**Kick-off memo: storey-height window unit**

Housing associations renewing older flats need a white window unit that fills a floor-to-ceiling wall opening and goes in as one piece. It has a top-hung opening vent at the top, a fixed pane in the middle and an opaque insulated panel below. We plan for 5,000 a year. Widths and heights will vary by order, so no tooling should be tied to one outline.

**Fit**
- Base wall opening 1,190 x 2,055 mm, with a sealing joint of 10 to 15 mm all round. The wall takes screws at the two sides only.
- Depth at most 145 mm, handle included. Mass at most 70 kg.
- Opaque to at least 600 mm above the unit's foot. Any glass lower than 800 mm must be safety glass.

**Weather**
- Wind of 1,200 Pa, inward or outward.
- Driving rain at 300 Pa, with no water reaching the room or the wall.
- Heat loss of the whole unit at most 1.5 W/m²K.
- No repainting of the weather side for 15 years.

**Use**
- The vent opens at least 30 degrees, stays where it is left and needs at most 100 N at the handle, through 10,000 openings.
- It can also be locked slightly ajar for night airing.
- One lever locks it, with at most 10 Nm. The lever stands 10 Nm against its end stops and a 100 N pull into the room.
- Landlords must be able to fit any trade handle: 7 mm square spindle, two M5 screws at 43 mm centres.
- Broken glass can be replaced on site, with the frame left in the wall.

**Cost**
- Factory cost at most €480 for the base size.

Processes and suppliers are open.

## Design

**Outline and loads**

The joint fixes the outside at 1,165 x 2,030 mm, which leaves 12.5 mm all round. At 1,200 Pa the fixed pane's field of 1,075 x 872 mm carries 1,125 N, the panel's 804 N and the vent's 419 N, either way. The panel field ends 668 mm above the foot and the fixed glass starts at 728 mm, so that glass has to be safety glass. Broken toughened glass drops out, though, and in an upper flat somebody could fall through the gap. So only the pane's outer sheet is toughened, and the room-side one is laminated: two 3 mm sheets on a 0.76 mm film, 6.8 mm in all. The extra thickness is taken from the 16 mm gap, which leaves 13 mm, so that the clips still fit. The narrower gap adds an estimated 0.1 W/m²K to the pane, or 0.04 to the whole unit. Whether this sheet and the clips hold a falling body still has to be worked out, and each extra millimetre of glass adds 2.5 kg.

**One frame or three**

Three frames coupled in the factory would put two 45 mm members, 90 mm in all, at each joint. One frame with 60 mm transoms saves 60 mm of glass height and two long members, and the cost target favours it.

The lower transom takes wind from pane and panel: 0.0012 x (436 + 311) = 0.90 N/mm, or 130 Nm at mid-span. I count only the 23 mm left between the rebates at the outer face, over the 108 mm depth. That gives 44,700 mm³ and 2.9 MPa, with a sag of about 0.7 mm. Each end puts 482 N on one tenon of 36 x 17.8 mm, or 0.75 MPa, at its peak 1.1. Low-grade C18 pine takes 18 MPa in bending and, at such a notch, about 2.6 in shear.

**Warm frame, metal skin**

Frame and sash cover 22% of the face. An ordinary thermally broken aluminium frame loses about 1.3 W/m²K more than pine, which adds 0.29 to the whole unit and takes an estimated 1.3 past the limit of 1.5. Bare painted pine is warm and cheap, but won't go 15 years without repainting. So the frame is pine, 108 mm deep, behind powder-coated aluminium cladding with 1.5 mm walls. The cladding snaps onto 46 acetal clips.

The panel is a 22 mm foam core between 1 mm aluminium skins. At about 0.034 W/mK the core gives a U-value near 1.2. Its 24 mm matches the vent's 4-16-4 glass and the pane's 4-13-6.8, so one tape section and one gasket section serve all three fields.

**Glazing from outside**

Room-side beads would need some 9.8 m of painted, mitred strip. The cost target decides for 32 short aluminium clips on the outer face, hidden by the cladding. Suction is then their load. The middle clip under the fixed pane takes 0.0012 x 436 x 280 = 146 N, and the squeezed tape adds 0.02 x 10 x 280 = 56 N. The clip levers on its heel, so its screw sees 202 x 31.5 / 9 = 707 N. A 4 mm screw 31 mm deep in pine holds roughly 1.5 kN.

The cladding's return leg squeezes a soft gasket bulb from 4.2 to 3 mm. Each bottom glazing rebate falls 7 degrees, so water that gets past runs out behind the cladding.

**Gutters across the full width**

If the upright cladding ran through, the ends of the level cladding would butt against it and leak onto the jambs. So the level lengths run the full width. The three below the head are gutters, closed at both ends by welded caps that stand at least 6 mm above the top wall. The uprights stop 1 to 4 mm short of the level lengths and drain inside the caps. Two slots at the foot of each gutter's face let the water out. The sill's gutter has a back upstand, let into a 4 x 10 mm rebate under the timber.

A change of 30 K moves each gutter end 0.4 mm. Silicone only 0.1 to 1 mm thick can crack at that and let rain into the wall. So the gutters keep 2 mm off the timber they are bedded on, and their clips hold them there while the silicone cures: 0.4 / 2 = 20%, which a 25% sealant can follow.

**A vent that stays put**

On plain top hinges a vent of about 11 kg, its centre 165 mm below the pivot, pulls shut with more than 10 Nm at 35 degrees. A separate stay would have to hold that. Instead the sash's top pivots on two shoes that slide down tracks while 165 mm support arms swing the sash out. At 35 degrees the swing lifts the centre of mass about 44 mm and the shoes drop 44.6 mm, so it stays almost level and a little friction holds it.

A screw in each shoe presses an acetal pad on the track with 120 N. At a friction of 0.25 on two faces that is 60 N a shoe. At full opening the shoes move 111 mm per radian and the upright lever's grip 221 mm outward, so a level push there takes 120 x 111 / 221 = 60 N. Square to the open sash the grip moves only 164 mm, and the push is 120 x 111 / 164 = 81 N. A drag of 75 N a shoe would make that 102 N, 2 N too much. Tracks and arms are stainless 304 and the shoes acetal, since they stand in the weather gap.

**One bar, two pins**

A single central catch would leave the sash's lower corners 545 mm away. Two pins 660 mm apart bring that to about 215 mm. Both sit on one steel bar in a standard 16/12 groove. A pinion of 10.6 mm pitch radius moves them 16.7 mm in a quarter turn.

The seal pushes back with 2.8 m x 50 N/m = 140 N. I rate the bar at 300 N to cover a stiff or badly set sash: 3.2 Nm at the lever before friction. Ramps in the keeps draw the sash in by up to 2 mm, and a second slot 17 mm further out gives the night position. Leaf springs on a square cam hold the lever at either end.

A 100 N pull near the lever's tip gives about 120 MPa where the arm climbs from its hub, against some 220 MPa for cast zinc.

**Making it in changing sizes**

Timber is sawn and CNC routed, which asks for open rebates and mortises with relieved corners. Cladding is extruded and cut to length; seven sections make ten kinds of piece. Panel skins are laser cut to the order. A new size therefore needs new cut lengths, programs and glass, but no new tools.

The fittings stay the same and carry the tooling. Lever, rose, gear case and keeps are die-cast zinc, with draft and no undercuts. Pinion, rack and cam are pressed and sintered, arms, tracks and bars stamped, shoes and clips moulded. Glass, tapes, gaskets, seals, dowels, screws, inserts and edge guards are bought.

**Order of work**

1. Glue head, sill and transoms between the jambs, then dowel the corners. Glue in the panel's linings and push in the vent seal.
2. Screw on keeps and cladding clips. Set panel and pane on blocks, fit gaskets and glazing clips, then the gutters in silicone and the uprights.
3. Build the sash with lock, handle, hinges and glass.
4. Hang the sash with its lever upright, slide packers behind the tracks, swing it open and drive the track screws.
5. Snap on the cladding round the vent, set friction and keeps, and staple on the card guards.

**Check against the brief**

- Wall joint: met, 12.5 mm where 10 to 15 is asked. The screws through the jambs aren't in the model yet and have to be sized for 0.0012 x 1,165 x 2,030 = 2,838 N of wind and the weight.
- Depth: met, about 130 of 145 mm with the lever.
- Mass: not shown yet. The sum gives 68 of 70 kg, but pine a tenth denser would add some 2 kg, so its density must be capped and the unit weighed. A plain pane would give 62 kg; the laminated sheet adds 2 mm of glass and 0.8 kg of film: 62 + 2 x 2.5 + 0.8 = 68 kg. Should a falling body call for an 8.8 mm sheet, the unit would miss, with 73 kg.
- Opaque height: met, 668 mm against 600; all glass is toughened or laminated.
- Wind: transom, tenons and glazing clips hold by calculation; the whole unit is to be tested.
- Rain and 15 years without repainting: to be tested.
- Heat loss: to be tested; estimated at 1.3 W/m²K.
- Opening: met, 35 degrees against 30. Push: met by calculation at full opening, 60 N with a level push and 81 N square to the sash, against 100 N, with the drag set to 60 N a shoe.
- Staying put through 10,000 openings: missed near shut, where the hinges have play; elsewhere to be tested. I expect about a third of the 60 N drag to remain, 20 N a shoe, against 6 N needed.
- Night position: met, 17 mm ajar.
- Lever torque: to be tested; about 5 Nm estimated with friction. End stops and pull: to be tested; the lever itself holds the pull by calculation.
- Trade handle: met for the screws and the 7 mm square. Spindles that reach over 23 mm into the sash meet the end of the lock's pocket; the buyer is to be asked whether they may be sawn off. Holes of 6 mm would keep out a handle with locating bosses, so the factory bores the screw holes in every rail to 10.5 mm for the usual 10 mm bosses. Bosses over 6.9 mm long would meet the gear case, so their length is still to be checked.
- Sizes to order: met within limits. The hinges suit one vent height, so pane and panel take up changes, and the 800 mm faceplate sets a least width. Hardly any larger unit would keep to 70 kg without lighter glass or panel.
- Reglazing: met, from outside. The gutters' silicone must be cut and renewed.
- Cost: not costed; pieces, labour and the tooling's share at 5,000 a year must be priced against €480 before release. The single frame, the clips instead of beads and the shared 24 mm thickness serve it.

Some weak spots stay open. Play in the hinges leaves an estimated 8 mm of free swing near shut; the arms' 7 mm holes must fit their 6.7 mm bushes more closely. Nothing pulls in or adjusts the sash's top edge, which needs tracks that can be set in depth, and the friction screws have no spring, so they need resetting until they get one. Each transom hangs on single tenons near the room face, so its glued shoulders take the twist from the glass. At the lower one that is 254 N x 69 mm = 17.5 Nm, and the joint has still to be worked out for it. Cladding and glazing clips can also be undone by an intruder, so the buyer must name the resistance wanted.

To the buyer: three needs count as missed until they are settled. It has to be worked out whether the laminated sheet, its clips and their screws hold a falling body; the model has no fixings sized for that. The bosses of trade handles have to be checked against the 6.9 mm of rail in front of the gear case. And the hinge arms must fit their bushes more closely, so that the vent also stays put near shut. Please don't release the unit before all three are done and the other open points above are settled.

design.py (build123d, millimetres) builds the pieces and their assembly, and ends with product, the parts list, where each made piece names the folder of its shop programs. Its other words: bodies: what moves as one, the first standing still; joins: how the copies of a body hold; joints: a tree, each at 0 in the pose drawn; after: joints that move first; holds_by: the pair that keeps a setting, or hand, or load; stops: copies that meet at the end of a range; loops: pins that close a linkage; couples: gears, screws, belts and cables; order: each copy with the way it comes from, and how far; show: about six seconds of the product at work; stands: false if it is held, hung or bolted down; mounted: what a wall, door or bench holds; bends: pressed aside as the other moves; yearly: how many are made in a year; spec: the ratings, loads, sizes and flows of such a product. Part 1 of 2:

FILE: design.py
"""Storey-height window unit in aluminium-clad pine: a top-hung vent, a fixed pane and an insulated panel.

Y runs from the room face outward. Timber, cladding and seals lie along their own X, with +Z toward the opening.
"""
from math import acos, cos, degrees, pi, radians, sin, sqrt, tan

from build123d import *


# Frame and sash
WIDTH, HEIGHT, DEPTH = 1165, 2030, 130
TIMBER, FRONT = 108, 122  # outer face of the timber, and of the upright and sash cladding; the level lengths stand proud as drips
FACE, TRANSOM, SASH, ARRIS = 45, 60, 48, 2
LOWER_Z, UPPER_Z = 668, 1600  # undersides of the transoms
VENT_STOP, GLASS_STOP, SASH_Y = 40, 75, 45
VENT_REBATE, GLASS_REBATE, TOP_REBATE, REBATE_R, SASH_GAP = 23, 18, 15, 11, 15
FALL, LEDGE, APRON_Y, APRON_STEP = 7, 42, 92, 2  # every bottom rebate falls outward; the vent's ledge starts this high on its transom
SLOPE = tan(radians(FALL))
LINING, LINING_Y = 15, 15
OPEN_W = WIDTH - 2 * FACE
LAP = VENT_REBATE - SASH_GAP
PANEL_H, PANE_H, VENT_H = LOWER_Z - FACE, UPPER_Z - LOWER_Z - TRANSOM, HEIGHT - FACE - UPPER_Z - TRANSOM
PANEL_Z, PANE_Z, VENT_Z = LOWER_Z - PANEL_H / 2, UPPER_Z - PANE_H / 2, HEIGHT - FACE - VENT_H / 2
SASH_W, SASH_H = OPEN_W + 2 * LAP, VENT_H + 2 * LAP

# Joints and grooves in the timber
FINGER, FRAME_FINGERS, SASH_FINGERS, GLUE = 16, (12, 83), (52, 83), 0.1
TENON_Y, TENON_L, SHOULDER, MORTISE_L, RELIEF_D = (12, 30), 27, 12, 28, 6
DOWEL_D, DOWEL_L, DOWEL_IN = 8, 40, 12
KERF_W, KERF_DEEP, KERF_LIP, KERF_D = 3, 6, 5, 20
DRIP_W, DRIP_H = 4, 10  # the sill and the jambs' feet are rebated over the upstand of the sill cladding's tray
CAPILLARY_Y, CAPILLARY_R = 101, 3
PILOT, PILOT_DEEP, CLIP_PILOT, CLIP_PILOT_DEEP = 2.3, 23, 2, 24
LARGE_PILOT, GLAZING_PILOT_DEEP, TRACK_PILOT_DEEP = 2.8, 32, 18
RECESS_D, RECESS_DEEP = 6, 2  # room for the hinges' rivet tails

# Glazing, panel, seal and cladding
PANE_T, LAMINATE_T, UNIT_T, EDGE_SEAL, COVER = 4, 6.8, 24, 11, 12  # the fixed pane's room-side sheet is laminated
TAPE_W, TAPE_T, TAPE_GAP = 10, 4.5, 3
GLASS_Y = GLASS_STOP + TAPE_GAP
SKIN_T = 1
CORE_T = UNIT_T - 2 * SKIN_T
BLOCK_L, BLOCK_T, SETTING_L, SETTING_X = 60, GLASS_REBATE - COVER, 100, (-270, 270)
SEAL_FOOT = [(0, -5.7), (-3.2, -5.7), (-3.5, -4.6), (-5.5, -6.1), (-5.5, -6.9), (-3.5, -8.4), (-3.2, -7.3), (0, -7.3)]  # stiff and barbed, for a 3 mm kerf
SEAL_BODY = [(0, -9.5), (4.5, -9.5), (6.9, -5.5), (6.9, -3), (3.5, 4), (0, 4)]  # the sash squeezes it to 5
GASKET_T, GASKET_PRESS = 2.5, 0.3
BULB_T, BULB_OVER, RETURN = 4.2, 2.5, 3  # the cladding's return leg squeezes the sponge bulb to 3; the rest stands over its edge and sheds water onto it
GASKET = [(0, BULB_OVER + 1.5), (0, -COVER), (GASKET_T, -COVER), (GASKET_T, -RETURN - 0.5), (BULB_T, -RETURN), (BULB_T, BULB_OVER)]
GLAZING_L, GLAZING_T, TOE, GLAZING_HOLE, GLAZING_SINK = 30, 4, (4, 11), 4.5, 8
GLAZING, TOP_GLAZING, FOOT_GLAZING = (30, 39), (23, 29), (29, FACE - DRIP_H)  # from the edge of the clear opening to a glazing clip's screw, and to its heel
WALL, VENT_CLAD, SASH_LIP, HEAD_DRIP, TRAY_Z = 1.5, 26, 5, 40, 3.5
HEEL_GAP, END_GAP, TOP_GAP, BED = 0.2, 1, 4, 2  # the level lengths are bedded in silicone this thick, which follows their movement in heat
EDGE_Y, HEEL_Y = GLASS_Y + UNIT_T + TAPE_GAP, TIMBER + HEEL_GAP
TRAY_Y, UPSTAND = TIMBER - DRIP_W + BED, DRIP_H - BED
LEVEL_L, DAM, CAP_Y, CAP_R = WIDTH - 2 * WALL, 6, TIMBER + BED, 0.8  # a cap closes each end of a level length, and stands above it as a dam
NOTCH_X = OPEN_W / 2 + GLASS_REBATE - BED  # from here the level lengths pass in front of the jambs
DRAIN_X, DRAIN_D, SLOT_L, SLOT_D, SLOT_W, SLOT_H = (-400, 400), 8, 45, 25, 5, 3
DRAIN_Y = (TIMBER + FRONT - WALL) / 2
CLIP_L, CLIP_HALF, CLIP_BASE, CLIP_CATCH, BARB, BARB_BACK, CLIP_PRESS = 25, 5, 2, 9, 0.6, 0.4, 0.2
CLIP_H = FRONT - WALL - HEEL_Y
CLIP_IN, TRANSOM_CLIP_IN, RIB = 15, 23, CLIP_HALF + BARB + 0.2
GUARD, GUARD_T, LOWER_GUARD_L, UPPER_GUARD_L, GUARD_IN = 45, 2, 975, 1015, 5


def spaced(count, pitch, middle=0):
    return [middle + pitch * (k - (count - 1) / 2) for k in range(count)]


def ledge(y):
    """The height of the vent's ledge above the underside of its transom."""
    return LEDGE - (y - VENT_STOP) * SLOPE


RAIL_CLIPS, STILE_CLIPS = spaced(4, 320), spaced(2, 200)
PANEL_CLIPS, PANE_CLIPS, VENT_CLIPS = spaced(3, 250, PANEL_Z), spaced(4, 250, PANE_Z), spaced(2, 260, VENT_Z)
RAIL_GLAZING, TRANSOM_GLAZING, PANEL_GLAZING, PANE_GLAZING = spaced(3, 280), spaced(4, 220), spaced(2, 250), spaced(3, 250)
PANEL_SPAN, PANE_SPAN = (FACE + END_GAP, LOWER_Z - TOP_GAP), (LOWER_Z + TRANSOM + END_GAP, UPPER_Z - TOP_GAP)  # each upright length drains onto the level one below
VENT_SPAN = (UPPER_Z + round(ledge(TIMBER)) + END_GAP, HEIGHT - VENT_REBATE - END_GAP)

# Handle: the standard window-handle face, a 7 mm square spindle and two M5 screws at 43 mm centres
SPINDLE, SPINDLE_R, SCREW_X, BACKSET = 7, 0.5, (-21.5, 21.5), 28
ROSE_L, ROSE_W, ROSE_H, ROSE_WALL, ROSE_BOSS = 62, 22, 7, 1.8, 9.6
HUB_R, HUB_WAIST, HUB_TOP, HUB_BLEND = 9.5, 22, 28, 2
LEVER = [(0, -1, 22, 7.5, 3.5), (12, 2, 22.5, 8.2, 3.8), (24, 9.5, 30, 6.5, 4.4), (36, 13.5, 38, 5.8, 3.8), (48, 13.5, 41, 5.5, 3.4),
         (60, 13, 42, 5.2, 3.2), (72, 12, 42, 5, 3), (84, 11, 42, 4.6, 3), (96, 10, 41.5, 4.2, 3), (108, 9, 40.5, 3.2, 2.8)]  # along, up, out, half height, half thickness
JOURNAL_D, ROSE_ROOM, SPINDLE_Z, CLIP_GROOVE, GRUB_Z = 12.5, 4.5, (-20, 22), (7, 0.95), 15
DIMPLE_D, DIMPLE_DEEP, DIMPLE_POINT, DIMPLE_SEAT = 4.2, 0.7, 1.25, 1.05
RING_D, RING_BORE, RING_T = 17.2, 5.2, 5  # free sizes, squeezed between spindle and rail
CAM_AF, CAM_D, CAM_T = 13, 14.4, 4.4
LEAVES, LEAF_L, LEAF_W, LEAF_T, LEAF_PRESS, LEAF_SEAT = 2, 46, 4.2, 0.8, 0.6, 20  # a pack of leaves each side; they hold the lever with up to 0.24 Nm, at 840 MPa

# Espagnolette, in a standard 16/12 fitting groove
MODULE, TEETH, GEAR_W, GEAR_HUB_D, GEAR_HUB_L, BACKLASH, TURN = 1.25, 17, 6.6, 13, 2.5, 0.15, 90
PITCH_R = MODULE * TEETH / 2
TRAVEL = PITCH_R * radians(TURN)
RACK_L, RACK_TEETH, RACK_BACK, LUG_L = 32, 8, 17.5, 8
RACK_RAMP_L, RACK_RAMP_H = 3.5, 1.2  # each end of the rack's back crosses the lug's slot, and rides up onto the case's ledge by a ramp
CASE_L, CASE_T, CASE_FLOOR, CASE_R, CASE_RIVETS, COVER_T = 57, 11.5, 4.5, 14, [(-15.5, -5), (15.5, -5)], 1.5
CASE_RIVET_D, CASE_SINK = 3, (5.6, 2)
POST_X, POST_L, POST_W, POST_HEAD = (-23.5, 23.5), 8, 5, (7, 0.8)  # the case stands on the faceplate, riveted by two cast posts
GROOVE_Y, GROOVE_DEEP, POCKET_L, POCKET_DEEP, PLAY = 60, 7, 76, 43, 0.2
PLATE_L, PLATE_W, PLATE_T, PLATE_SCREWS = 800, 16, 3, (-385, -200, -60, 60, 200, 385)
CASE_MIDDLE = (PLATE_W + PLAY) / 2
BAR_L, BAR_W, BAR_T, PIN_X = 690, 12, 2.5, (-330, 330)
BAR_GROOVE_L, BAR_Z = BAR_L + 32, PLATE_T + 0.1
PIN = dict(head=(11, 2), shoulder=(7, 11.6), tail=(4.5, BAR_T), upset=(6.5, 1))  # diameter, length
KEEP_H, KEEP_FLANGE, KEEP_FOOT, KEEP_BACK, KEEP_MOUTH, KEEP_W, KEEP_TAIL = 9.5, 2.5, 3, 11, 9, 37, (53, 20)
NIGHT_VENT, RAMP, RAMP_X, OVERRUN, KEEP_SLOT_W = 17, 2, 1.5, 1.5, 8
KEEP_SLOT, KEEP_ADJUST, KEEP_SCREWS = (-37, 4), 3, [(-19, 4), (-55, 4)]  # set on its slot, then fixed against turning by a countersunk screw each side
KEEP_X, KEEP_Y = [x - TRAVEL / 2 for x in PIN_X], GROOVE_Y - (KEEP_H - KEEP_FLANGE) * sin(radians(FALL))
SPINDLE_HOLE, SCREW_HOLE, BOSS_HOLE = 16, 6, 10.5  # the rail's screw holes also take the 10 mm locating bosses of trade handles

# Friction hinges of 14 mm stack height, on packers; X runs down from the shoe's pivot, Y outward
PIVOT_Y, PIVOT_IN, OPENING = 62, 5, 35
PIVOT_Z = VENT_Z + SASH_H / 2 - PIVOT_IN
PACKER_T, PACKER_SLOT = 1, 6  # packers are picked from 0.5 to 2 thick to suit sash and frame
HINGE_H = SASH_GAP - PACKER_T
KNEE, ARM_L, ARM_W, ARM_T = (105, 16), 165, 16, 2.5  # the knee's rivet stays clear beside the track
BUSH_D, BUSH_BORE, COLLAR_D, COLLAR_T = 6.7, 4.45, 11, 1
SASH_ARM, SASH_ARM_R = [(-8, -8), (8, -8), (32, 8), (108, 7), (188, 20), (188, 35), (38, 35), (-8, 8)], 6
SASH_ARM_SCREWS = [(45, 27), (135, 27), (180, 27)]
TRACK_X, TRACK_W, TRACK_H, TRACK_T, TRACK_MOUTH = (-12, 300), 22, 6.5, 1.2, 13
TRACK_SCREWS, TRACK_HOLE, TRACK_HEAD = (16, 125, 292), 4.6, (8, 3.5)  # all three lie open to a driver with the vent open
STOP_L, STOP_W, STOP_H = 11, 6, 2
SHOE_X, SHOE_Z, BOSS_D, GRUB_X, GRUB_BOSS, PAD_D, PAD_T = (-8, 54), 2.1, 12.4, 45, 12, 8, 2
GRUB_D, GRUB_L = 5, 8  # the friction screw; its flat point presses the pad on the track's floor
PAD_FLAT = 3.3  # from the pad's axis to a flat that keeps its gate's scar off the shoe
TUNNEL_X, SPINE_H = 23, 7  # the shoe bridges the track's top screw
INSERT_D, INSERT_L, INSERT_Z, GRUB_HOLE = GRUB_D + 1, 6, TRACK_T + PAD_T + PLAY / 2, GRUB_D + PLAY  # the friction screw's brass insert is heat-set from the pad's side, so the screw's thrust holds it on its shoulder
SPACER_L, SPACER_W = 30, 17
SASH_ARM_Z = HINGE_H - ARM_T
ARM_Z = SASH_ARM_Z - COLLAR_T - ARM_T
SHORT_RIVET = dict(head=(8.5, 1.2), shoulder=(4.5, ARM_T + COLLAR_T + 0.1), tail=(3.2, ARM_T), upset=(5.2, 1))
LONG_RIVET = dict(SHORT_RIVET, shoulder=(4.5, SASH_ARM_Z - TRACK_T + 0.1), tail=(3.2, TRACK_T))
PIVOT_HOLE, ARM_HOLE, TAIL_HOLE, CLEAR_D, SINK_D, PAN_HEAD = 4.7, 7, 3.3, 4, 7, 6.6


def hinge_span(angle):
    """From the shoe's pivot to the support arm's fixed pivot, with the vent open by this angle."""
    down = KNEE[0] * cos(radians(angle)) - KNEE[1] * sin(radians(angle))
    out = KNEE[0] * sin(radians(angle)) + KNEE[1] * cos(radians(angle))
    return down + sqrt(ARM_L**2 - out**2)


FOOT_X = hinge_span(0)
DROP = FOOT_X - hinge_span(OPENING)
STOP_X = SHOE_X[1] + DROP + STOP_W / 2  # a bridge raised from the track's floor stops the shoe as the vent opens
CORE_DRAFT = 1.5
ON_FLOOR = (Align.CENTER, Align.CENTER, Align.MIN)


def cut(x, y, z):
    """Takes away what lies between these limits."""
    with Locations((min(x), min(y), min(z))):
        Box(*(abs(b - a) for a, b in (x, y, z)), align=Align.MIN, mode=Mode.SUBTRACT)


def drill(points, along, d, deep):
    with Locations(*[Plane(p, z_dir=along) for p in points]):
        Cylinder(d / 2, deep, align=ON_FLOOR, mode=Mode.SUBTRACT)


def cored(points, d, deep, z=0):
    """Cast holes, d across at height z and widening upward by their draft."""
    with Locations(*[(x, y, z) for x, y in points]):
        Cone(d / 2, d / 2 + deep * tan(radians(CORE_DRAFT)), deep, align=ON_FLOOR, mode=Mode.SUBTRACT)


# Timber


def comb_slots(fingers, face, rebate):
    """The slots of a comb joint: from y, to y, depth from the end."""
    return [(y, y + FINGER, deep) for y, deep in zip(fingers, (face, face - rebate))]


def comb_fingers(fingers, front, stop, face, rebate):
    """The cuts that leave its fingers, with the shoulder stepped into the mate's rebate."""
    a, b = fingers
    return [(front, a + GLUE, face), (a + FINGER - GLUE, stop, face), (stop, b + GLUE, face - rebate), (b + FINGER - GLUE, TIMBER, face - rebate)]


JAMB_FOOT, JAMB_TOP = (comb_slots(FRAME_FINGERS, FACE, rebate) for rebate in (GLASS_REBATE, VENT_REBATE))
SILL_END = comb_fingers(FRAME_FINGERS, 0, GLASS_STOP, FACE, GLASS_REBATE)
HEAD_END = comb_fingers(FRAME_FINGERS, 0, VENT_STOP, FACE, VENT_REBATE)
RAIL_END = comb_slots(SASH_FINGERS, SASH, GLASS_REBATE)
STILE_END = comb_fingers(SASH_FINGERS, SASH_Y, GLASS_STOP, SASH, GLASS_REBATE)
TRANSOM_END = [(0, TENON_Y[0] + GLUE, TENON_L), (TENON_Y[1] - GLUE, GLASS_STOP, TENON_L), (GLASS_STOP, TIMBER, TENON_L - GLASS_REBATE)]
TRANSOM_L = OPEN_W + 2 * TENON_L
MORTISES = [(z + SHOULDER - GLUE, z + TRANSOM - SHOULDER + GLUE) for z in (LOWER_Z, UPPER_Z)]
KERF_CORNERS = (UPPER_Z + TRANSOM - KERF_LIP - KERF_W / 2, HEIGHT - FACE + KERF_LIP + KERF_W / 2)
STILE_PILOTS, STILE_RECESSES = ([(SASH_H / 2 - PIVOT_IN - x, PIVOT_Y + y) for x, y in holes] for holes in (SASH_ARM_SCREWS, [(0, 0), KNEE]))
JAMB_CLIPS = PANEL_CLIPS + PANE_CLIPS + VENT_CLIPS
JAMB_GLAZING = [(middle + x, FACE - GLAZING[0]) for middle, row in ((PANEL_Z, PANEL_GLAZING), (PANE_Z, PANE_GLAZING)) for x in row]
SILL_GLAZING, LOWER_GLAZING, SASH_GLAZING = ([(x, z) for x in RAIL_GLAZING] for z in (FACE - FOOT_GLAZING[0], TRANSOM - GLAZING[0], SASH - GLAZING[0]))
UNDER_GLAZING, STILE_GLAZING = [(x, TOP_GLAZING[0]) for x in TRANSOM_GLAZING], [(0, SASH - GLAZING[0])]
SILL_FALL_L, RAIL_FALL_L, THROUGH_L = OPEN_W + 2 * GLASS_REBATE, SASH_W - 2 * (SASH - GLASS_REBATE), TRANSOM_L + 4 * REBATE_R


def on_fall(y, z):
    return Pos(0, y, z) * Rot(-FALL, 0, 0)


KEEP_SEATS = [Pos(x, 0) * on_fall(KEEP_Y, ledge(KEEP_Y)) for x in KEEP_X]


def moulded(ends, face, joints, clips, glazing=(), front=0, rebate=(GLASS_STOP, GLASS_REBATE), transom=False):
    """A rebated length with its end joints and the pilots of its cladding and glazing clips; all but transoms are dowelled."""
    with BuildPart() as timber:
        with BuildSketch(Plane.YZ.offset(ends[0])) as section:
            with Locations((front, 0)):
                Rectangle(TIMBER - front, face, align=Align.MIN)
            fillet(section.vertices().group_by(Axis.X)[0].sort_by(Axis.Y)[0 if transom or front else 1:], ARRIS)
        extrude(amount=ends[1] - ends[0])
        cut(ends, (rebate[0], TIMBER), (face - rebate[1], face))
        if transom:
            cut(ends, (GLASS_STOP, TIMBER), (0, TOP_REBATE))
        for end, way, joint in zip(ends, (1, -1), joints):
            for y0, y1, deep in joint:
                cut((end, end + way * deep), (y0, y1), (0, face))
            if transom:
                cut((end, end + way * TENON_L), TENON_Y, (0, SHOULDER))
                cut((end, end + way * TENON_L), TENON_Y, (face - SHOULDER, face))
            else:
                drill([(end + way * DOWEL_IN, TIMBER, DOWEL_IN)], (0, -1, 0), DOWEL_D, DOWEL_L)
        drill([(x, TIMBER, TRANSOM_CLIP_IN if transom else CLIP_IN) for x in clips], (0, -1, 0), CLIP_PILOT, CLIP_PILOT_DEEP)
        if glazing:
            drill([(x, TIMBER, z) for x, z in glazing], (0, -1, 0), LARGE_PILOT, GLAZING_PILOT_DEEP)
    return timber.part


def seal_kerf(length, face):
    cut(spaced(2, length), (VENT_STOP - KERF_DEEP, VENT_STOP), (face - KERF_LIP - KERF_W, face - KERF_LIP))


def fall(length, y, z):
    """What is taken off a rebate's floor to make it fall outward from this line."""
    with BuildPart() as waste:
        with BuildSketch(Plane(on_fall(y, z))):
            RectangleRounded(length, TIMBER, REBATE_R, align=(Align.CENTER, Align.MIN))
        extrude(amount=GLASS_REBATE)
    return waste.part


def groove(length, width, deep):
    """What a cutter of this width takes away along X."""
    with BuildPart() as swept:
        with BuildSketch():
            SlotOverall(length, width)
        extrude(amount=deep)
    return swept.part

def make_right_jamb():
    floor = FACE - VENT_REBATE
    with BuildPart() as jamb:
        add(moulded((0, HEIGHT), FACE, (JAMB_FOOT, JAMB_TOP), JAMB_CLIPS, JAMB_GLAZING))
        cut((0, DRIP_H), (TIMBER - DRIP_W, TIMBER), (0, FACE))
        drill([(DOWEL_IN, TIMBER - DRIP_W, DOWEL_IN)], (0, -1, 0), DOWEL_D, DOWEL_L)  # the foot's dowel is sunk clear of that rebate
        with BuildSketch(Plane.XY.offset(FACE)) as rebate:  # its lower end falls with the vent's ledge
            Polygon((UPPER_Z + LEDGE, VENT_STOP), (HEIGHT, VENT_STOP), (HEIGHT, DEPTH), (UPPER_Z + ledge(DEPTH), DEPTH), align=None)
            fillet(rebate.vertices().sort_by(Axis.X)[1], REBATE_R)
        extrude(amount=-VENT_REBATE, mode=Mode.SUBTRACT)
        with BuildSketch(Plane.XY.offset(FACE)):
            for x0, x1 in MORTISES:
                with Locations(((x0 + x1) / 2, sum(TENON_Y) / 2)):
                    Rectangle(x1 - x0, TENON_Y[1] - TENON_Y[0])
                    with GridLocations(x1 - x0, TENON_Y[1] - TENON_Y[0] - RELIEF_D, 2, 2):
                        Circle(RELIEF_D / 2)  # relieved corners take the square tenon
        extrude(amount=-MORTISE_L, mode=Mode.SUBTRACT)
        with BuildSketch(Plane.XY.offset(FACE - KERF_LIP)):
            with Locations((KERF_CORNERS[0] - KERF_W / 2 - KERF_D / 2, VENT_STOP - KERF_DEEP)):
                SlotOverall(HEIGHT, KERF_D, align=Align.MIN)
        extrude(amount=-KERF_W, mode=Mode.SUBTRACT)
        with Locations(*[(x, VENT_STOP, FACE - KERF_LIP - KERF_W) for x in KERF_CORNERS]):
            add(groove(2 * KERF_DEEP + KERF_W, KERF_W, KERF_LIP + KERF_W), rotation=(0, 0, 90), mode=Mode.SUBTRACT)
        drill([(PIVOT_Z - x, PIVOT_Y, floor) for x in TRACK_SCREWS], (0, 0, -1), LARGE_PILOT, TRACK_PILOT_DEEP)
        with Locations((PIVOT_Z - FOOT_X, PIVOT_Y + TIMBER / 2, floor - RECESS_DEEP)):  # the long rivet's tail slides in here as the sash is hung
            add(groove(TIMBER + RECESS_D, RECESS_D, RECESS_DEEP), rotation=(0, 0, 90), mode=Mode.SUBTRACT)
    return jamb.part


def make_left_jamb():
    return mirror(make_right_jamb(), Plane.YZ)


def make_head():
    with BuildPart() as head:
        add(moulded(spaced(2, WIDTH), FACE, [HEAD_END] * 2, RAIL_CLIPS, rebate=(VENT_STOP, VENT_REBATE)))
        seal_kerf(WIDTH, FACE)
    return head.part


def make_sill():
    with BuildPart() as sill:
        add(moulded(spaced(2, WIDTH), FACE, [SILL_END] * 2, RAIL_CLIPS, SILL_GLAZING))
        add(fall(SILL_FALL_L, GLASS_STOP, FACE - GLASS_REBATE), mode=Mode.SUBTRACT)
        cut(spaced(2, WIDTH), (TIMBER - DRIP_W, TIMBER), (0, DRIP_H))
    return sill.part


def make_lower_transom():
    with BuildPart() as transom:
        add(moulded(spaced(2, TRANSOM_L), TRANSOM, [TRANSOM_END] * 2, RAIL_CLIPS, UNDER_GLAZING + LOWER_GLAZING, transom=True))
        add(fall(THROUGH_L, GLASS_STOP, TRANSOM - GLASS_REBATE), mode=Mode.SUBTRACT)
    return transom.part

def make_upper_transom():
    with BuildPart() as transom:
        add(moulded(spaced(2, TRANSOM_L), TRANSOM, [TRANSOM_END] * 2, RAIL_CLIPS, UNDER_GLAZING, rebate=(VENT_STOP, TRANSOM - LEDGE), transom=True))
        seal_kerf(TRANSOM_L, TRANSOM)
        add(fall(THROUGH_L, VENT_STOP, LEDGE), mode=Mode.SUBTRACT)
        add(fall(THROUGH_L, APRON_Y, ledge(APRON_Y) - APRON_STEP - BED), mode=Mode.SUBTRACT)  # the ledge drains onto the cladding's apron, let in here on its silicone
        with Locations(*[seat * Pos(x, y, -PILOT_DEEP) for seat in KEEP_SEATS for x, y in (KEEP_SLOT, *KEEP_SCREWS)]):
            Cylinder(PILOT / 2, PILOT_DEEP, align=ON_FLOOR, mode=Mode.SUBTRACT)
    return transom.part


def sash_member(length, joint, clips, glazing):
    with BuildPart() as member:
        add(moulded(spaced(2, length), SASH, [joint] * 2, clips, glazing, front=SASH_Y))
        drill([(-length / 2, CAPILLARY_Y, 0)], (1, 0, 0), 2 * CAPILLARY_R, length)
    return member.part


def make_top_rail():
    return sash_member(SASH_W, RAIL_END, RAIL_CLIPS, SASH_GLAZING)


def make_bottom_rail():
    with BuildPart() as rail:
        add(make_top_rail())
        add(fall(RAIL_FALL_L, GLASS_STOP, SASH - GLASS_REBATE), mode=Mode.SUBTRACT)
        with Locations((0, GROOVE_Y)):
            add(groove(PLATE_L + PLAY, PLATE_W + PLAY, PLATE_T), mode=Mode.SUBTRACT)
            add(groove(BAR_GROOVE_L, BAR_W + 2 * PLAY, GROOVE_DEEP), mode=Mode.SUBTRACT)
            add(groove(POCKET_L, PLATE_W + PLAY, POCKET_DEEP), mode=Mode.SUBTRACT)
        drill([(x, GROOVE_Y, PLATE_T) for x in PLATE_SCREWS], (0, 0, 1), PILOT, PILOT_DEEP)
        drill([(0, SASH_Y, BACKSET)], (0, 1, 0), SPINDLE_HOLE, GROOVE_Y - SASH_Y)
        drill([(x, SASH_Y, BACKSET) for x in SCREW_X], (0, 1, 0), BOSS_HOLE, GROOVE_Y - SASH_Y)
    return rail.part


def make_right_stile():
    with BuildPart() as stile:
        add(sash_member(SASH_H, STILE_END, STILE_CLIPS, STILE_GLAZING))
        drill(STILE_PILOTS, (0, 0, 1), PILOT, PILOT_DEEP)
        drill(STILE_RECESSES, (0, 0, 1), RECESS_D, RECESS_DEEP)
    return stile.part


def make_left_stile():
    return mirror(make_right_stile(), Plane.YZ)


def make_dowel():
    with BuildPart() as dowel:
        Cylinder(DOWEL_D / 2 - 0.04, DOWEL_L, align=ON_FLOOR)
        chamfer(dowel.edges().filter_by(GeomType.CIRCLE), 1)
    return dowel.part


# Profiles, sawn to length


def sawn(section, length, mitred=False):
    """A length of a (y, z) section; mitres pass through z = 0."""
    with BuildPart() as profile:
        with BuildSketch(Plane.YZ):
            add(section)
        extrude(amount=length / 2 + SASH * mitred, both=True)
        for way in (1, -1) if mitred else ():
            split(bisect_by=Plane((way * length / 2, 0, 0), z_dir=(-way, 0, -1)))
    return profile.part


def strip(y, z):
    with Locations((min(y), min(z))):
        Rectangle(abs(y[1] - y[0]), abs(z[1] - z[0]), align=Align.MIN)


def cladding(clip_in, lower, upper=None, front=FRONT, lip=0):
    """A face with two lipped ribs, between two walls; each wall runs out from (y, z) of its underside with this slope."""
    catch, heights = TIMBER + CLIP_CATCH, []
    with BuildSketch() as section:
        for way, (y, z, slope) in zip((1, -1), filter(None, (lower, upper))):
            heights.append(z - (front - y) * slope)
            Polygon((y, z), (front, heights[-1]), (front, heights[-1] + WALL), (y, z + WALL), align=None)
            if y == EDGE_Y:  # a return leg lies face to face on the gasket
                strip((y, y + WALL), (z + WALL / 2, z + WALL / 2 + way * (RETURN - WALL / 2)))
        strip((front - WALL, front), (heights[0] - lip + WALL * lower[2], heights[1] + WALL if upper else HEAD_DRIP))
        for way in (1, -1):
            strip((catch - WALL, front), (clip_in + way * RIB, clip_in + way * (RIB + WALL)))
            strip((catch - WALL, catch), (clip_in + way * (CLIP_HALF - CLIP_PRESS), clip_in + way * RIB))
            strip((FRONT - WALL, FRONT), (clip_in + way * (CLIP_HALF - WALL), clip_in + way * RIB))  # rests on the clips' tips
    return section.sketch


HEEL, SOFFIT = (HEEL_Y, 0, 0), (EDGE_Y, 0, SLOPE)
UPRIGHT_HEEL = (HEEL_Y, WALL + END_GAP, 0)  # stands inside the caps' dams


def level_cladding(section, tray_z=0, notch_z=-TRANSOM):
    """Runs from cap to cap, notched round the jambs; water behind it leaves by slots at the foot of its face."""
    with BuildPart() as length:
        add(sawn(section, LEVEL_L))
        for way in (1, -1):
            cut((way * NOTCH_X, way * WIDTH), (APRON_Y, CAP_Y), (notch_z, TRANSOM))
        with BuildSketch(Plane.XZ.offset(-DEPTH)), Locations(*[(x, tray_z + SLOT_H - SLOT_D / 2) for x in DRAIN_X]):
            SlotOverall(SLOT_L, SLOT_D)
        extrude(amount=SLOT_W, mode=Mode.SUBTRACT)
    return length.part


def upright_cladding(span):
    return sawn(cladding(CLIP_IN, UPRIGHT_HEEL, (EDGE_Y, FACE - WALL, 0)), span[1] - span[0])


def make_jamb_cladding():
    return upright_cladding(PANE_SPAN)


def make_panel_cladding():
    return upright_cladding(PANEL_SPAN)


def make_vent_cladding():
    return sawn(cladding(CLIP_IN, UPRIGHT_HEEL, (HEEL_Y, VENT_CLAD - WALL, 0)), VENT_SPAN[1] - VENT_SPAN[0])


def make_head_cladding():
    """Its face hangs down in front of the sash as a drip."""
    return sawn(cladding(CLIP_IN, HEEL, front=DEPTH), WIDTH)


def make_upper_cladding():
    y = APRON_Y + BED + 0.5  # the step behind the apron leans out by up to 0.5
    with BuildSketch() as section:
        add(cladding(TRANSOM_CLIP_IN, SOFFIT, (y, ledge(y) - APRON_STEP, SLOPE), front=DEPTH))
        strip((TIMBER + CLIP_CATCH - WALL, FRONT), (TRANSOM_CLIP_IN + RIB, ledge(FRONT) - 1))  # the upper rib merges with the apron
    return level_cladding(section.sketch)


def make_lower_cladding():
    return level_cladding(cladding(TRANSOM_CLIP_IN, SOFFIT, (EDGE_Y, TRANSOM - WALL, SLOPE), front=DEPTH))


def make_sill_cladding():
    """Its tray and upstand run unbroken under the sill and the jambs' feet; only the top wall is notched."""
    with BuildSketch() as section:
        add(cladding(CLIP_IN, (TRAY_Y, TRAY_Z, SLOPE), (EDGE_Y, FACE - WALL, SLOPE), front=DEPTH))
        strip((TRAY_Y, TRAY_Y + WALL), (TRAY_Z + WALL / 2, UPSTAND))
    return level_cladding(section.sketch, TRAY_Z, DRIP_H)


def cap_outline(top, bottom=-TRAY_Z, heel=()):
    """Corners (height, y) of the cap of a level length whose top wall starts at this height."""
    return [(bottom, DEPTH), *(heel or [(bottom, CAP_Y)]), (top + DAM, CAP_Y), (top + DAM, DEPTH)]


UPPER_CAP, LOWER_CAP = cap_outline(round(ledge(TIMBER))), cap_outline(TRANSOM)
SILL_CAP = cap_outline(FACE, 0, [(0, TRAY_Y), (UPSTAND, TRAY_Y), (UPSTAND, CAP_Y)])


def cap(corners):
    with BuildPart() as plate:
        with BuildSketch() as outline:
            Polygon(*corners, align=None)
            fillet(outline.vertices(), CAP_R)
        extrude(amount=WALL)
    return plate.part


def make_upper_cap():
    return cap(UPPER_CAP)


def make_lower_cap():
    return cap(LOWER_CAP)


def make_sill_cap():
    return cap(SILL_CAP)


def sash_cladding(length):
    return sawn(cladding(CLIP_IN, HEEL, (EDGE_Y, SASH - WALL, SLOPE), lip=SASH_LIP), length, mitred=True)


def make_top_rail_cladding():
    return sash_cladding(SASH_W)


def make_bottom_rail_cladding():
    with BuildPart() as length:
        add(sash_cladding(SASH_W))
        drill([(x, DRAIN_Y, 0) for x in DRAIN_X], (0, 0, 1), DRAIN_D, WALL)
    return length.part


def make_stile_cladding():
    return sash_cladding(SASH_H)


def polygon(corners):
    with BuildSketch() as section:
        Polygon(*corners, align=None)
    return section.sketch


def seal(length):
    return sawn(polygon(SEAL_FOOT + SEAL_BODY), length, mitred=True)


def make_long_seal():
    return seal(OPEN_W)


def make_short_seal():
    return seal(VENT_H)


def lining(length):
    with BuildSketch() as section:
        strip((LINING_Y, GLASS_Y - 1), (0, LINING))
    return sawn(section.sketch, length, mitred=True)


def make_long_lining():
    return lining(OPEN_W)


def make_short_lining():
    return lining(PANEL_H)


def guard(length):
    with BuildSketch() as section:
        strip((0, GUARD), (0, GUARD_T))
        strip((0, GUARD_T), (0, GUARD))
    return sawn(section.sketch, length)


def make_lower_guard():
    return guard(LOWER_GUARD_L)


def make_upper_guard():
    return guard(UPPER_GUARD_L)


# Glass, panel and what holds them; sizes are those of the clear opening


def layer(width, height, thickness):
    with BuildPart() as sheet:
        Box(width + 2 * COVER, height + 2 * COVER, thickness, align=ON_FLOOR)
    return sheet.part


def make_glass_unit(width, height, inner=PANE_T):
    with BuildPart() as unit:
        add(layer(width, height, UNIT_T))
        cut(spaced(2, width + 2 * (COVER - EDGE_SEAL)), spaced(2, height + 2 * (COVER - EDGE_SEAL)), (inner, UNIT_T - PANE_T))  # spacer and edge seals as one rim
    return unit.part


def make_tape(width, height):
    with BuildPart() as tape:
        with BuildSketch():
            Rectangle(width + 2 * TAPE_W, height + 2 * TAPE_W)
            Rectangle(width, height, mode=Mode.SUBTRACT)
        extrude(amount=TAPE_T)
    return tape.part


def make_gasket(width, height):
    with BuildPart() as loop:
        for place, length in zip(around(width, height, 0), (width, width, height, height)):
            add(place * sawn(polygon(GASKET), length, mitred=True))
    return loop.part


def glazing_clip(screw, heel):
    """Screwed to the timber's outer face; its toe holds the unit by the gasket's foot."""
    with BuildSketch() as section:
        strip((TIMBER, TIMBER + GLAZING_T), (-heel, -TOE[0]))
        strip((GLASS_Y + UNIT_T + GASKET_T - GASKET_PRESS, TIMBER), (-TOE[1], -TOE[0]))
    with BuildPart() as clip:
        add(sawn(section.sketch, GLAZING_L))
        with Locations(Plane((0, TIMBER + GLAZING_T, -screw), z_dir=(0, 1, 0))):
            CounterSinkHole(GLAZING_HOLE / 2, GLAZING_SINK / 2, counter_sink_angle=90)
    return clip.part


def make_glazing_clip():
    return glazing_clip(*GLAZING)


def make_top_glazing_clip():
    return glazing_clip(*TOP_GLAZING)


def make_sill_glazing_clip():
    """Its heel ends above the upstand of the sill cladding."""
    return glazing_clip(*FOOT_GLAZING)


def make_panel_core():
    return layer(OPEN_W, PANEL_H, CORE_T)


def make_panel_skin():
    return layer(OPEN_W, PANEL_H, SKIN_T)


def make_setting_block():
    """Its underside follows the rebate's fall."""
    back, front = GLASS_Y, GLASS_Y + UNIT_T
    return sawn(polygon([(back, (GLASS_STOP - back) * SLOPE), (front, (GLASS_STOP - front) * SLOPE), (front, BLOCK_T), (back, BLOCK_T)]), SETTING_L)


def make_block():
    """Wedged beside glass or panel once that is in, and picked from 4 to 8 thick to suit it."""
    with BuildPart() as block:
        with BuildSketch():
            RectangleRounded(BLOCK_L, UNIT_T, 1)
        extrude(amount=BLOCK_T)
    return block.part


def clip_ends():
    """The clip's drafted ends."""
    with BuildPart() as ends:
        with BuildSketch(Plane.XZ):
            half = [(CLIP_L / 2 - 0.5, 0), (CLIP_L / 2, CLIP_CATCH + BARB_BACK), (CLIP_L / 2 - 0.2, CLIP_H)]
            Polygon(*half, *[(-x, z) for x, z in half[::-1]], align=None)
        extrude(amount=CLIP_L, both=True)
    return ends.part


def make_clip():
    """Its arms press on the cladding's lips; the barbs' backs slope, so that the cladding can be prised off."""
    arm = [(CLIP_HALF - 0.2, 0), (CLIP_HALF, CLIP_CATCH), (CLIP_HALF + BARB, CLIP_CATCH + BARB_BACK), (CLIP_HALF - 0.6, CLIP_H),
           (CLIP_HALF - 1.25, CLIP_H), (CLIP_HALF - 1.4, CLIP_BASE + 0.5), (CLIP_HALF - 1.9, CLIP_BASE)]
    with BuildPart() as clip:
        with BuildSketch(Plane.YZ):
            Polygon(*arm, *[(-y, z) for y, z in arm[::-1]], align=None)
        extrude(amount=CLIP_L, both=True)
        add(clip_ends(), mode=Mode.INTERSECT)
        with Locations((0, 0, CLIP_BASE)):
            CounterSinkHole(1.7, 3, counter_sink_angle=90)
    return clip.part


# Handle; Z points into the room from the sash's face


def make_rose():
    with BuildPart() as rose:
        with BuildSketch():
            SlotOverall(ROSE_L, ROSE_W)
        extrude(amount=ROSE_H, taper=3)
        fillet(rose.edges().group_by(Axis.Z)[-1], 1.5)
        with BuildSketch():
            RectangleRounded(LEAF_L + 4 * PLAY, ROSE_W - 2 * ROSE_WALL, 1)  # its ends shut the leaf springs in
            with GridLocations(ROSE_L, 0, 2, 1):
                SlotCenterToCenter(ROSE_L - 2 * SCREW_X[1], ROSE_BOSS, mode=Mode.SUBTRACT)
            with GridLocations(2 * LEAF_SEAT, ROSE_W, 2, 2):  # seats of the leaf springs
                SlotOverall(ROSE_W - CAM_AF + 2 * (LEAF_PRESS - LEAVES * LEAF_T), 2, rotation=90, mode=Mode.SUBTRACT)
        extrude(amount=ROSE_ROOM, taper=2, mode=Mode.SUBTRACT)
        fillet(rose.edges().filter_by_position(Axis.Z, ROSE_ROOM - 0.01, ROSE_ROOM + 0.01), 0.3)
        Hole(JOURNAL_D / 2 + 0.1)
        cored([(x, 0) for x in SCREW_X], 5.6, ROSE_H)
        with Locations(*[(x, 0, ROSE_H) for x in SCREW_X]):
            CounterSinkHole(2.75, 5.6, counter_sink_angle=90)
    return rose.part

def lever_arm():
    with BuildPart() as arm:
        for x, y, z, high, thick in LEVER:
            with BuildSketch(Plane.YZ.offset(x)), Locations((y, z)):
                Ellipse(high, thick)
        loft()
        fillet(arm.faces().sort_by(Axis.X)[-1].edges(), 2.2)
    return arm.part


def make_lever(tapped=True):
    seat, neck = ROSE_H + 0.1, JOURNAL_D / 2
    with BuildPart() as lever:
        with BuildSketch(Plane.XZ.rotated((0, 0, 180))) as hub:
            with BuildLine():
                Polyline((0, HUB_TOP), (0, ROSE_ROOM), (neck - 0.05, ROSE_ROOM), (neck, seat), (HUB_R - 0.3, seat), (HUB_R, HUB_WAIST))
                TangentArc((0, HUB_TOP), (HUB_R, HUB_WAIST), tangent=(1, 0))
            make_face()
            fillet(hub.vertices().sort_by(Axis.X)[-1], HUB_BLEND)
        revolve(axis=Axis.Z)
        add(lever_arm())
        fillet(lever.edges(Select.NEW), HUB_BLEND)  # the arm's root blends into the hub
        with BuildSketch(Plane.XY.offset(ROSE_ROOM)):
            RectangleRounded(SPINDLE + 0.4, SPINDLE + 0.4, SPINDLE_R + 0.1)
        extrude(amount=SPINDLE_Z[1] + 0.5 - ROSE_ROOM, taper=0.5, mode=Mode.SUBTRACT)
        if tapped:
            drill([(0, 0, GRUB_Z)], (0, -1, 0), 4, HUB_R)  # M4 set screw
    return lever.part


def make_spindle():
    with BuildPart() as spindle:
        with BuildSketch(Plane.XY.offset(SPINDLE_Z[0])):
            RectangleRounded(SPINDLE, SPINDLE, SPINDLE_R)
        extrude(amount=SPINDLE_Z[1] - SPINDLE_Z[0])
        with BuildSketch():
            Circle(SPINDLE)
            Circle(CLIP_GROOVE[0] / 2, mode=Mode.SUBTRACT)
        extrude(amount=-CLIP_GROOVE[1], mode=Mode.SUBTRACT)
        drill([(0, -SPINDLE / 2, GRUB_Z)], (0, 1, 0), DIMPLE_D, DIMPLE_DEEP)  # the lever's set screw stands in this dimple
        with Locations(Plane((0, DIMPLE_DEEP - SPINDLE / 2, GRUB_Z), z_dir=(0, 1, 0))):
            Cone(DIMPLE_D / 2, 0, DIMPLE_POINT, align=ON_FLOOR, mode=Mode.SUBTRACT)
    return spindle.part


def make_draught_ring():
    """Closes the spindle's hole, which would let air past the vent's seal."""
    with BuildPart() as ring:
        Cylinder(RING_D / 2, RING_T, align=ON_FLOOR)
        cut(spaced(2, RING_BORE), spaced(2, RING_BORE), (0, RING_T))
    return ring.part


def make_detent_cam():
    with BuildPart() as cam:
        with BuildSketch():
            Rectangle(CAM_AF, CAM_AF)
            Circle(CAM_D / 2, mode=Mode.INTERSECT)
            RectangleRounded(SPINDLE + 0.1, SPINDLE + 0.1, SPINDLE_R, mode=Mode.SUBTRACT)
        extrude(amount=CAM_T)
    return cam.part


def make_leaf_spring():
    with BuildPart() as leaf:
        with BuildSketch():
            RectangleRounded(LEAF_L, LEAF_W, 1)
        extrude(amount=LEAF_T)
    return leaf.part


# Espagnolette


def make_pinion():
    base, root, tip = PITCH_R * cos(radians(20)), PITCH_R - 1.25 * MODULE, PITCH_R + MODULE

    def flank(r, middle, side):
        pressure = acos(min(base / r, 1))
        half = (pi * MODULE - BACKLASH) / (4 * PITCH_R) + tan(radians(20)) - radians(20) - tan(pressure) + pressure
        return Vector(r, 0).rotate(Axis.Z, middle + side * degrees(half))

    with BuildPart() as pinion:
        with BuildSketch():
            with BuildLine():
                for k in range(TEETH):
                    middle = -90 - TURN / 2 + k * 360 / TEETH
                    for side in (-1, 1):
                        ThreePointArc(*[flank(r, middle, side) for r in (base, PITCH_R, tip)])
                    Line(flank(tip, middle, -1), flank(tip, middle, 1))
                    Polyline(*[flank(r, middle, 1) for r in (base, root)], *[flank(r, middle + 360 / TEETH, -1) for r in (root, base)])
            make_face()
        extrude(amount=GEAR_W / 2, both=True)
        Cylinder(GEAR_HUB_D / 2, GEAR_W + 2 * GEAR_HUB_L)
        with BuildSketch():
            RectangleRounded(SPINDLE + 0.1, SPINDLE + 0.1, SPINDLE_R)
        extrude(amount=GEAR_W, both=True, mode=Mode.SUBTRACT)
    return pinion.part

def make_rack():
    half = [(RACK_L / 2 - RACK_RAMP_L, -RACK_BACK), (RACK_L / 2, RACK_RAMP_H - RACK_BACK), (RACK_L / 2, -PITCH_R - 1.25 * MODULE)]
    with BuildPart() as rack:
        with BuildSketch():
            Polygon(*half, *[(-x, y) for x, y in half[::-1]], align=None)
            strip(spaced(2, LUG_L), (BAR_Z - BACKSET, -RACK_BACK))
            with Locations(*[(x, -PITCH_R - 1.25 * MODULE) for x in spaced(RACK_TEETH, pi * MODULE)]):
                Trapezoid((pi * MODULE - BACKLASH) / 2 + 2.5 * MODULE * tan(radians(20)), 2.25 * MODULE, 70, align=(Align.CENTER, Align.MIN))
        extrude(amount=GEAR_W / 2, both=True)
    return rack.part


def case_outline():
    with BuildSketch() as outline:
        strip(spaced(2, CASE_L), (GROOVE_DEEP - BACKSET, 0))
        Circle(CASE_R)
        SlotCenterToCenter(2 * SCREW_X[1], CASE_L - 2 * SCREW_X[1])
        fillet([v for v in outline.vertices() if abs(v.X) < CASE_R or v.Y < -1], 1)
    return outline.sketch


def case_body():
    with BuildPart() as body:
        with BuildSketch(Plane.XY.offset(CASE_T)):
            add(case_outline())
        extrude(amount=-CASE_T, taper=1)
    return body.part


def make_gear_case(tapped=True, as_set=True):
    (head_w, head_h), plate = POST_HEAD, (-BACKSET, PLATE_T - BACKSET)
    with BuildPart() as case:
        add(case_body())
        with BuildSketch(Plane.XY.offset(CASE_MIDDLE + POST_W / 2)), Locations(*[(x, 0) for x in POST_X]):
            strip(spaced(2, POST_L), (plate[1], GROOVE_DEEP + 1 - BACKSET))
            strip(spaced(2, POST_W), (plate[0] - head_h * (1 if as_set else head_w / POST_W) ** 2, plate[1]))
        extrude(amount=-POST_W, taper=1)
        if as_set:
            with Locations(*[(x, plate[0] - head_h / 2, CASE_MIDDLE) for x in POST_X]):
                Box(head_w, head_h, head_w)
        with BuildSketch(Plane.XY.offset(CASE_FLOOR)):  # its end walls stop the rack
            Circle(PITCH_R + MODULE + 0.3)
            strip(spaced(2, RACK_L + TRAVEL), (-RACK_BACK - 0.05, MODULE + 0.3 - PITCH_R))
            strip(spaced(2, LUG_L + TRAVEL + 1), (-BACKSET, -RACK_BACK))
        extrude(amount=CASE_T - CASE_FLOOR, taper=-2, mode=Mode.SUBTRACT)
        cored([(0, 0)], GEAR_HUB_D + 0.1, CASE_FLOOR)
        cored([(x, 0) for x in SCREW_X], 3.4, CASE_T)
        cored(CASE_RIVETS, CASE_RIVET_D + 0.1, CASE_T - CASE_SINK[1], CASE_SINK[1])
        drill(CASE_RIVETS, (0, 0, 1), *CASE_SINK)
        if tapped:
            drill([(x, 0) for x in SCREW_X], (0, 0, 1), 5, CASE_T)  # M5
    return case.part


def make_case_cover():
    with BuildPart() as cover:
        with BuildSketch():
            add(case_outline())
        extrude(amount=COVER_T)
        Hole(GEAR_HUB_D / 2 + 0.1)
        drill(CASE_RIVETS, (0, 0, 1), CASE_RIVET_D + PLAY, COVER_T)
        drill([(x, 0) for x in SCREW_X], (0, 0, 1), SCREW_HOLE, COVER_T)
    return cover.part


def make_faceplate():
    with BuildPart() as plate:
        with BuildSketch():
            SlotOverall(PLATE_L, PLATE_W)
            with Locations(*[(x, 0) for x in PIN_X]):
                SlotCenterToCenter(TRAVEL + 1, PIN["shoulder"][0] + PLAY, mode=Mode.SUBTRACT)
            with Locations(*[(x, 0) for x in POST_X]):
                Rectangle(POST_W + PLAY, POST_W + PLAY, mode=Mode.SUBTRACT)
        extrude(amount=PLATE_T)
        with Locations(*[(x, 0, PLATE_T) for x in PLATE_SCREWS]):
            CounterSinkHole(CLEAR_D / 2, SINK_D / 2, counter_sink_angle=90)
    return plate.part


def make_sliding_bar():
    with BuildPart() as bar:
        with BuildSketch():
            SlotOverall(BAR_L, BAR_W)
            Rectangle(LUG_L + PLAY, GEAR_W + PLAY, mode=Mode.SUBTRACT)
            with Locations(*[(x, 0) for x in POST_X]):
                RectangleRounded(POST_L + TRAVEL + 3, POST_W + 2 * PLAY, 1, mode=Mode.SUBTRACT)
            with Locations(*[(x, 0) for x in PLATE_SCREWS[1:-1]]):
                SlotCenterToCenter(TRAVEL + 1, CLEAR_D, mode=Mode.SUBTRACT)
            with Locations(*[(x, 0) for x in PIN_X]):
                Circle(PIN["tail"][0] / 2 + 0.05, mode=Mode.SUBTRACT)
        extrude(amount=BAR_T)
    return bar.part


def rivet_profile(head, shoulder, tail, upset, as_set=True):
    """Half section of a shoulder rivet, its shoulder at z = 0; before setting, the tail is that much longer."""
    top = -shoulder[1] - head[1]
    end = [(tail[0] / 2, tail[1]), (upset[0] / 2, tail[1]), (upset[0] / 2, tail[1] + upset[1])] if as_set else [(tail[0] / 2, tail[1] + upset[1] * (upset[0] / tail[0]) ** 2)]
    return [(0, top), (head[0] / 2 - 0.3, top), (head[0] / 2, top + 0.3), (head[0] / 2, -shoulder[1]), (shoulder[0] / 2, -shoulder[1]),
            (shoulder[0] / 2, 0), (tail[0] / 2, 0), *end, (0, end[-1][1])]


def rivet(sizes, as_set=True):
    with BuildPart() as pin:
        with BuildSketch(Plane.XZ):
            Polygon(*rivet_profile(**sizes, as_set=as_set), align=None)
        revolve(axis=Axis.Z)
    return pin.part


def make_mushroom_pin():
    return rivet(PIN)


def keep_tunnels():
    """The room for the pin's head under the keep's flange."""
    with BuildPart() as tunnels:
        with BuildSketch(), Locations((KEEP_MOUTH, RAMP / 2), (KEEP_MOUTH, NIGHT_VENT + RAMP / 2)):
            SlotCenterToCenter(2 * KEEP_MOUTH + 2, PIN["head"][0] + RAMP + 1)
        extrude(amount=KEEP_H - KEEP_FLANGE, taper=2)
        fillet(tunnels.edges().group_by(Axis.Z)[-1], 0.6)
    return tunnels.part


def keep_slots():
    """They narrow upward, so that on the sloping ledge the outer face, which the pin bears on, stands plumb."""
    neck = PIN["shoulder"][0] / 2
    with BuildPart() as slots:
        with BuildSketch(Plane.XY.offset(KEEP_H - KEEP_FLANGE)), Locations((0, 0), (0, NIGHT_VENT)):
            with Locations((KEEP_MOUTH, neck + 0.05 - KEEP_SLOT_W / 2)):
                SlotCenterToCenter(2 * (KEEP_MOUTH + OVERRUN), KEEP_SLOT_W)
            Polygon((RAMP_X, 0), (KEEP_MOUTH + 2, 0), (KEEP_MOUTH + 2, neck + RAMP), (KEEP_MOUTH, neck + RAMP), (RAMP_X, neck), align=None)  # the ramp draws the sash onto its seal
        extrude(amount=KEEP_FLANGE, taper=FALL)
    return slots.part


def make_keep():
    with BuildPart() as keep:
        with BuildSketch(), Locations(((KEEP_MOUTH - KEEP_BACK) / 2, NIGHT_VENT / 2 + RAMP / 2)):
            RectangleRounded(KEEP_BACK + KEEP_MOUTH, KEEP_W, 1.5)
        extrude(amount=KEEP_H, taper=2)
        with BuildSketch(), Locations((1 - KEEP_BACK, KEEP_SLOT[1])):
            RectangleRounded(*KEEP_TAIL, 3, align=(Align.MAX, Align.CENTER))
        extrude(amount=KEEP_FOOT, taper=2)
        add(keep_tunnels(), mode=Mode.SUBTRACT)
        add(keep_slots(), mode=Mode.SUBTRACT)
        with BuildSketch(), Locations(KEEP_SLOT):
            SlotCenterToCenter(KEEP_ADJUST, CLEAR_D, rotation=90)
        extrude(amount=KEEP_FOOT, mode=Mode.SUBTRACT)
        with Locations(*[(x, y, KEEP_FOOT) for x, y in KEEP_SCREWS]):
            CounterSinkHole(CLEAR_D / 2, SINK_D / 2, counter_sink_angle=90)
    return keep.part


# Friction hinge; Z points from the jamb toward the sash


def make_track():
    with BuildPart() as track:
        with BuildSketch(Plane.YZ.offset(TRACK_X[0])), Locations((0, TRACK_H / 2)):
            RectangleRounded(TRACK_W, TRACK_H, 2 * TRACK_T)
            RectangleRounded(TRACK_W - 2 * TRACK_T, TRACK_H - 2 * TRACK_T, TRACK_T, mode=Mode.SUBTRACT)
            Rectangle(TRACK_MOUTH, TRACK_H, align=(Align.CENTER, Align.MIN), mode=Mode.SUBTRACT)
        extrude(amount=TRACK_X[1] - TRACK_X[0])
        drill([(x, 0) for x in TRACK_SCREWS], (0, 0, 1), TRACK_HOLE, TRACK_T)
        drill([(FOOT_X, 0)], (0, 0, 1), TAIL_HOLE, TRACK_T)
        for z, mode in ((TRACK_T, Mode.ADD), (0, Mode.SUBTRACT)):
            with BuildSketch(Plane.YZ.offset(STOP_X)), Locations((0, z)):
                Trapezoid(STOP_L, STOP_H, 45, align=(Align.CENTER, Align.MIN))
            extrude(amount=STOP_W / 2, both=True, mode=mode)
    return track.part


def make_packer():
    """Slid in behind the track; its slots pass the screws and the long rivet."""
    with BuildPart() as packer:
        with BuildSketch():
            strip((TRACK_X[0], TRACK_X[1] + PACKER_SLOT), spaced(2, TRACK_W))
            with Locations(*[(x, -TRACK_W / 2) for x in (*TRACK_SCREWS, FOOT_X)]):
                SlotCenterToCenter(TRACK_W, PACKER_SLOT, rotation=90, mode=Mode.SUBTRACT)
        extrude(amount=PACKER_T)
    return packer.part


def make_shoe():
    lip, rivet_head = TRACK_H - TRACK_T, SASH_ARM_Z - SHORT_RIVET["shoulder"][1]
    with BuildPart() as shoe:
        with BuildSketch(Plane.XY.offset(SHOE_Z)), Locations((sum(SHOE_X) / 2, 0)):
            Rectangle(SHOE_X[1] - SHOE_X[0], TRACK_W - 2 * (TRACK_T + PLAY))
        extrude(amount=lip - SHOE_Z - 1, taper=1)
        extrude(shoe.faces().sort_by(Axis.Z)[-1], amount=1, taper=45)
        for x, boss, top in ((0, BOSS_D, SASH_ARM_Z - 0.05), (GRUB_X, GRUB_BOSS, SASH_ARM_Z - PLAY)):
            with BuildSketch(Plane.XY.offset(lip)), Locations((x, 0)):
                Circle(boss / 2)
            extrude(amount=top - lip, taper=1)
        with BuildSketch(Plane.XY.offset(lip)):
            strip((SHOE_X[0] + 1.1, TUNNEL_X + 2), spaced(2, BOSS_D - 1))
        extrude(amount=SPINE_H - lip, taper=1)
        with BuildSketch(Plane.XY.offset(SHOE_Z)):
            strip((SHOE_X[0] - 1, TUNNEL_X), spaced(2, TRACK_HEAD[0] + 0.8))
        extrude(amount=TRACK_T + TRACK_HEAD[1] + 0.3 - SHOE_Z, taper=1, mode=Mode.SUBTRACT)
        with BuildSketch(Plane.XY.offset(SHOE_Z)):
            Circle(SHORT_RIVET["head"][0] / 2 + 0.3)
        extrude(amount=rivet_head + 0.05 - SHOE_Z, taper=1, mode=Mode.SUBTRACT)
        Hole(PIVOT_HOLE / 2)
        for d, deep in ((PAD_D + PLAY, INSERT_Z), (INSERT_D, INSERT_Z + INSERT_L), (GRUB_HOLE, HINGE_H)):
            drill([(GRUB_X, 0)], (0, 0, 1), d, deep)
    return shoe.part


def make_friction_pad():
    with BuildPart() as pad:
        Cylinder(PAD_D / 2, PAD_T, align=ON_FLOOR)
        cut((PAD_FLAT, PAD_D), spaced(2, PAD_D), (0, PAD_T))
    return pad.part
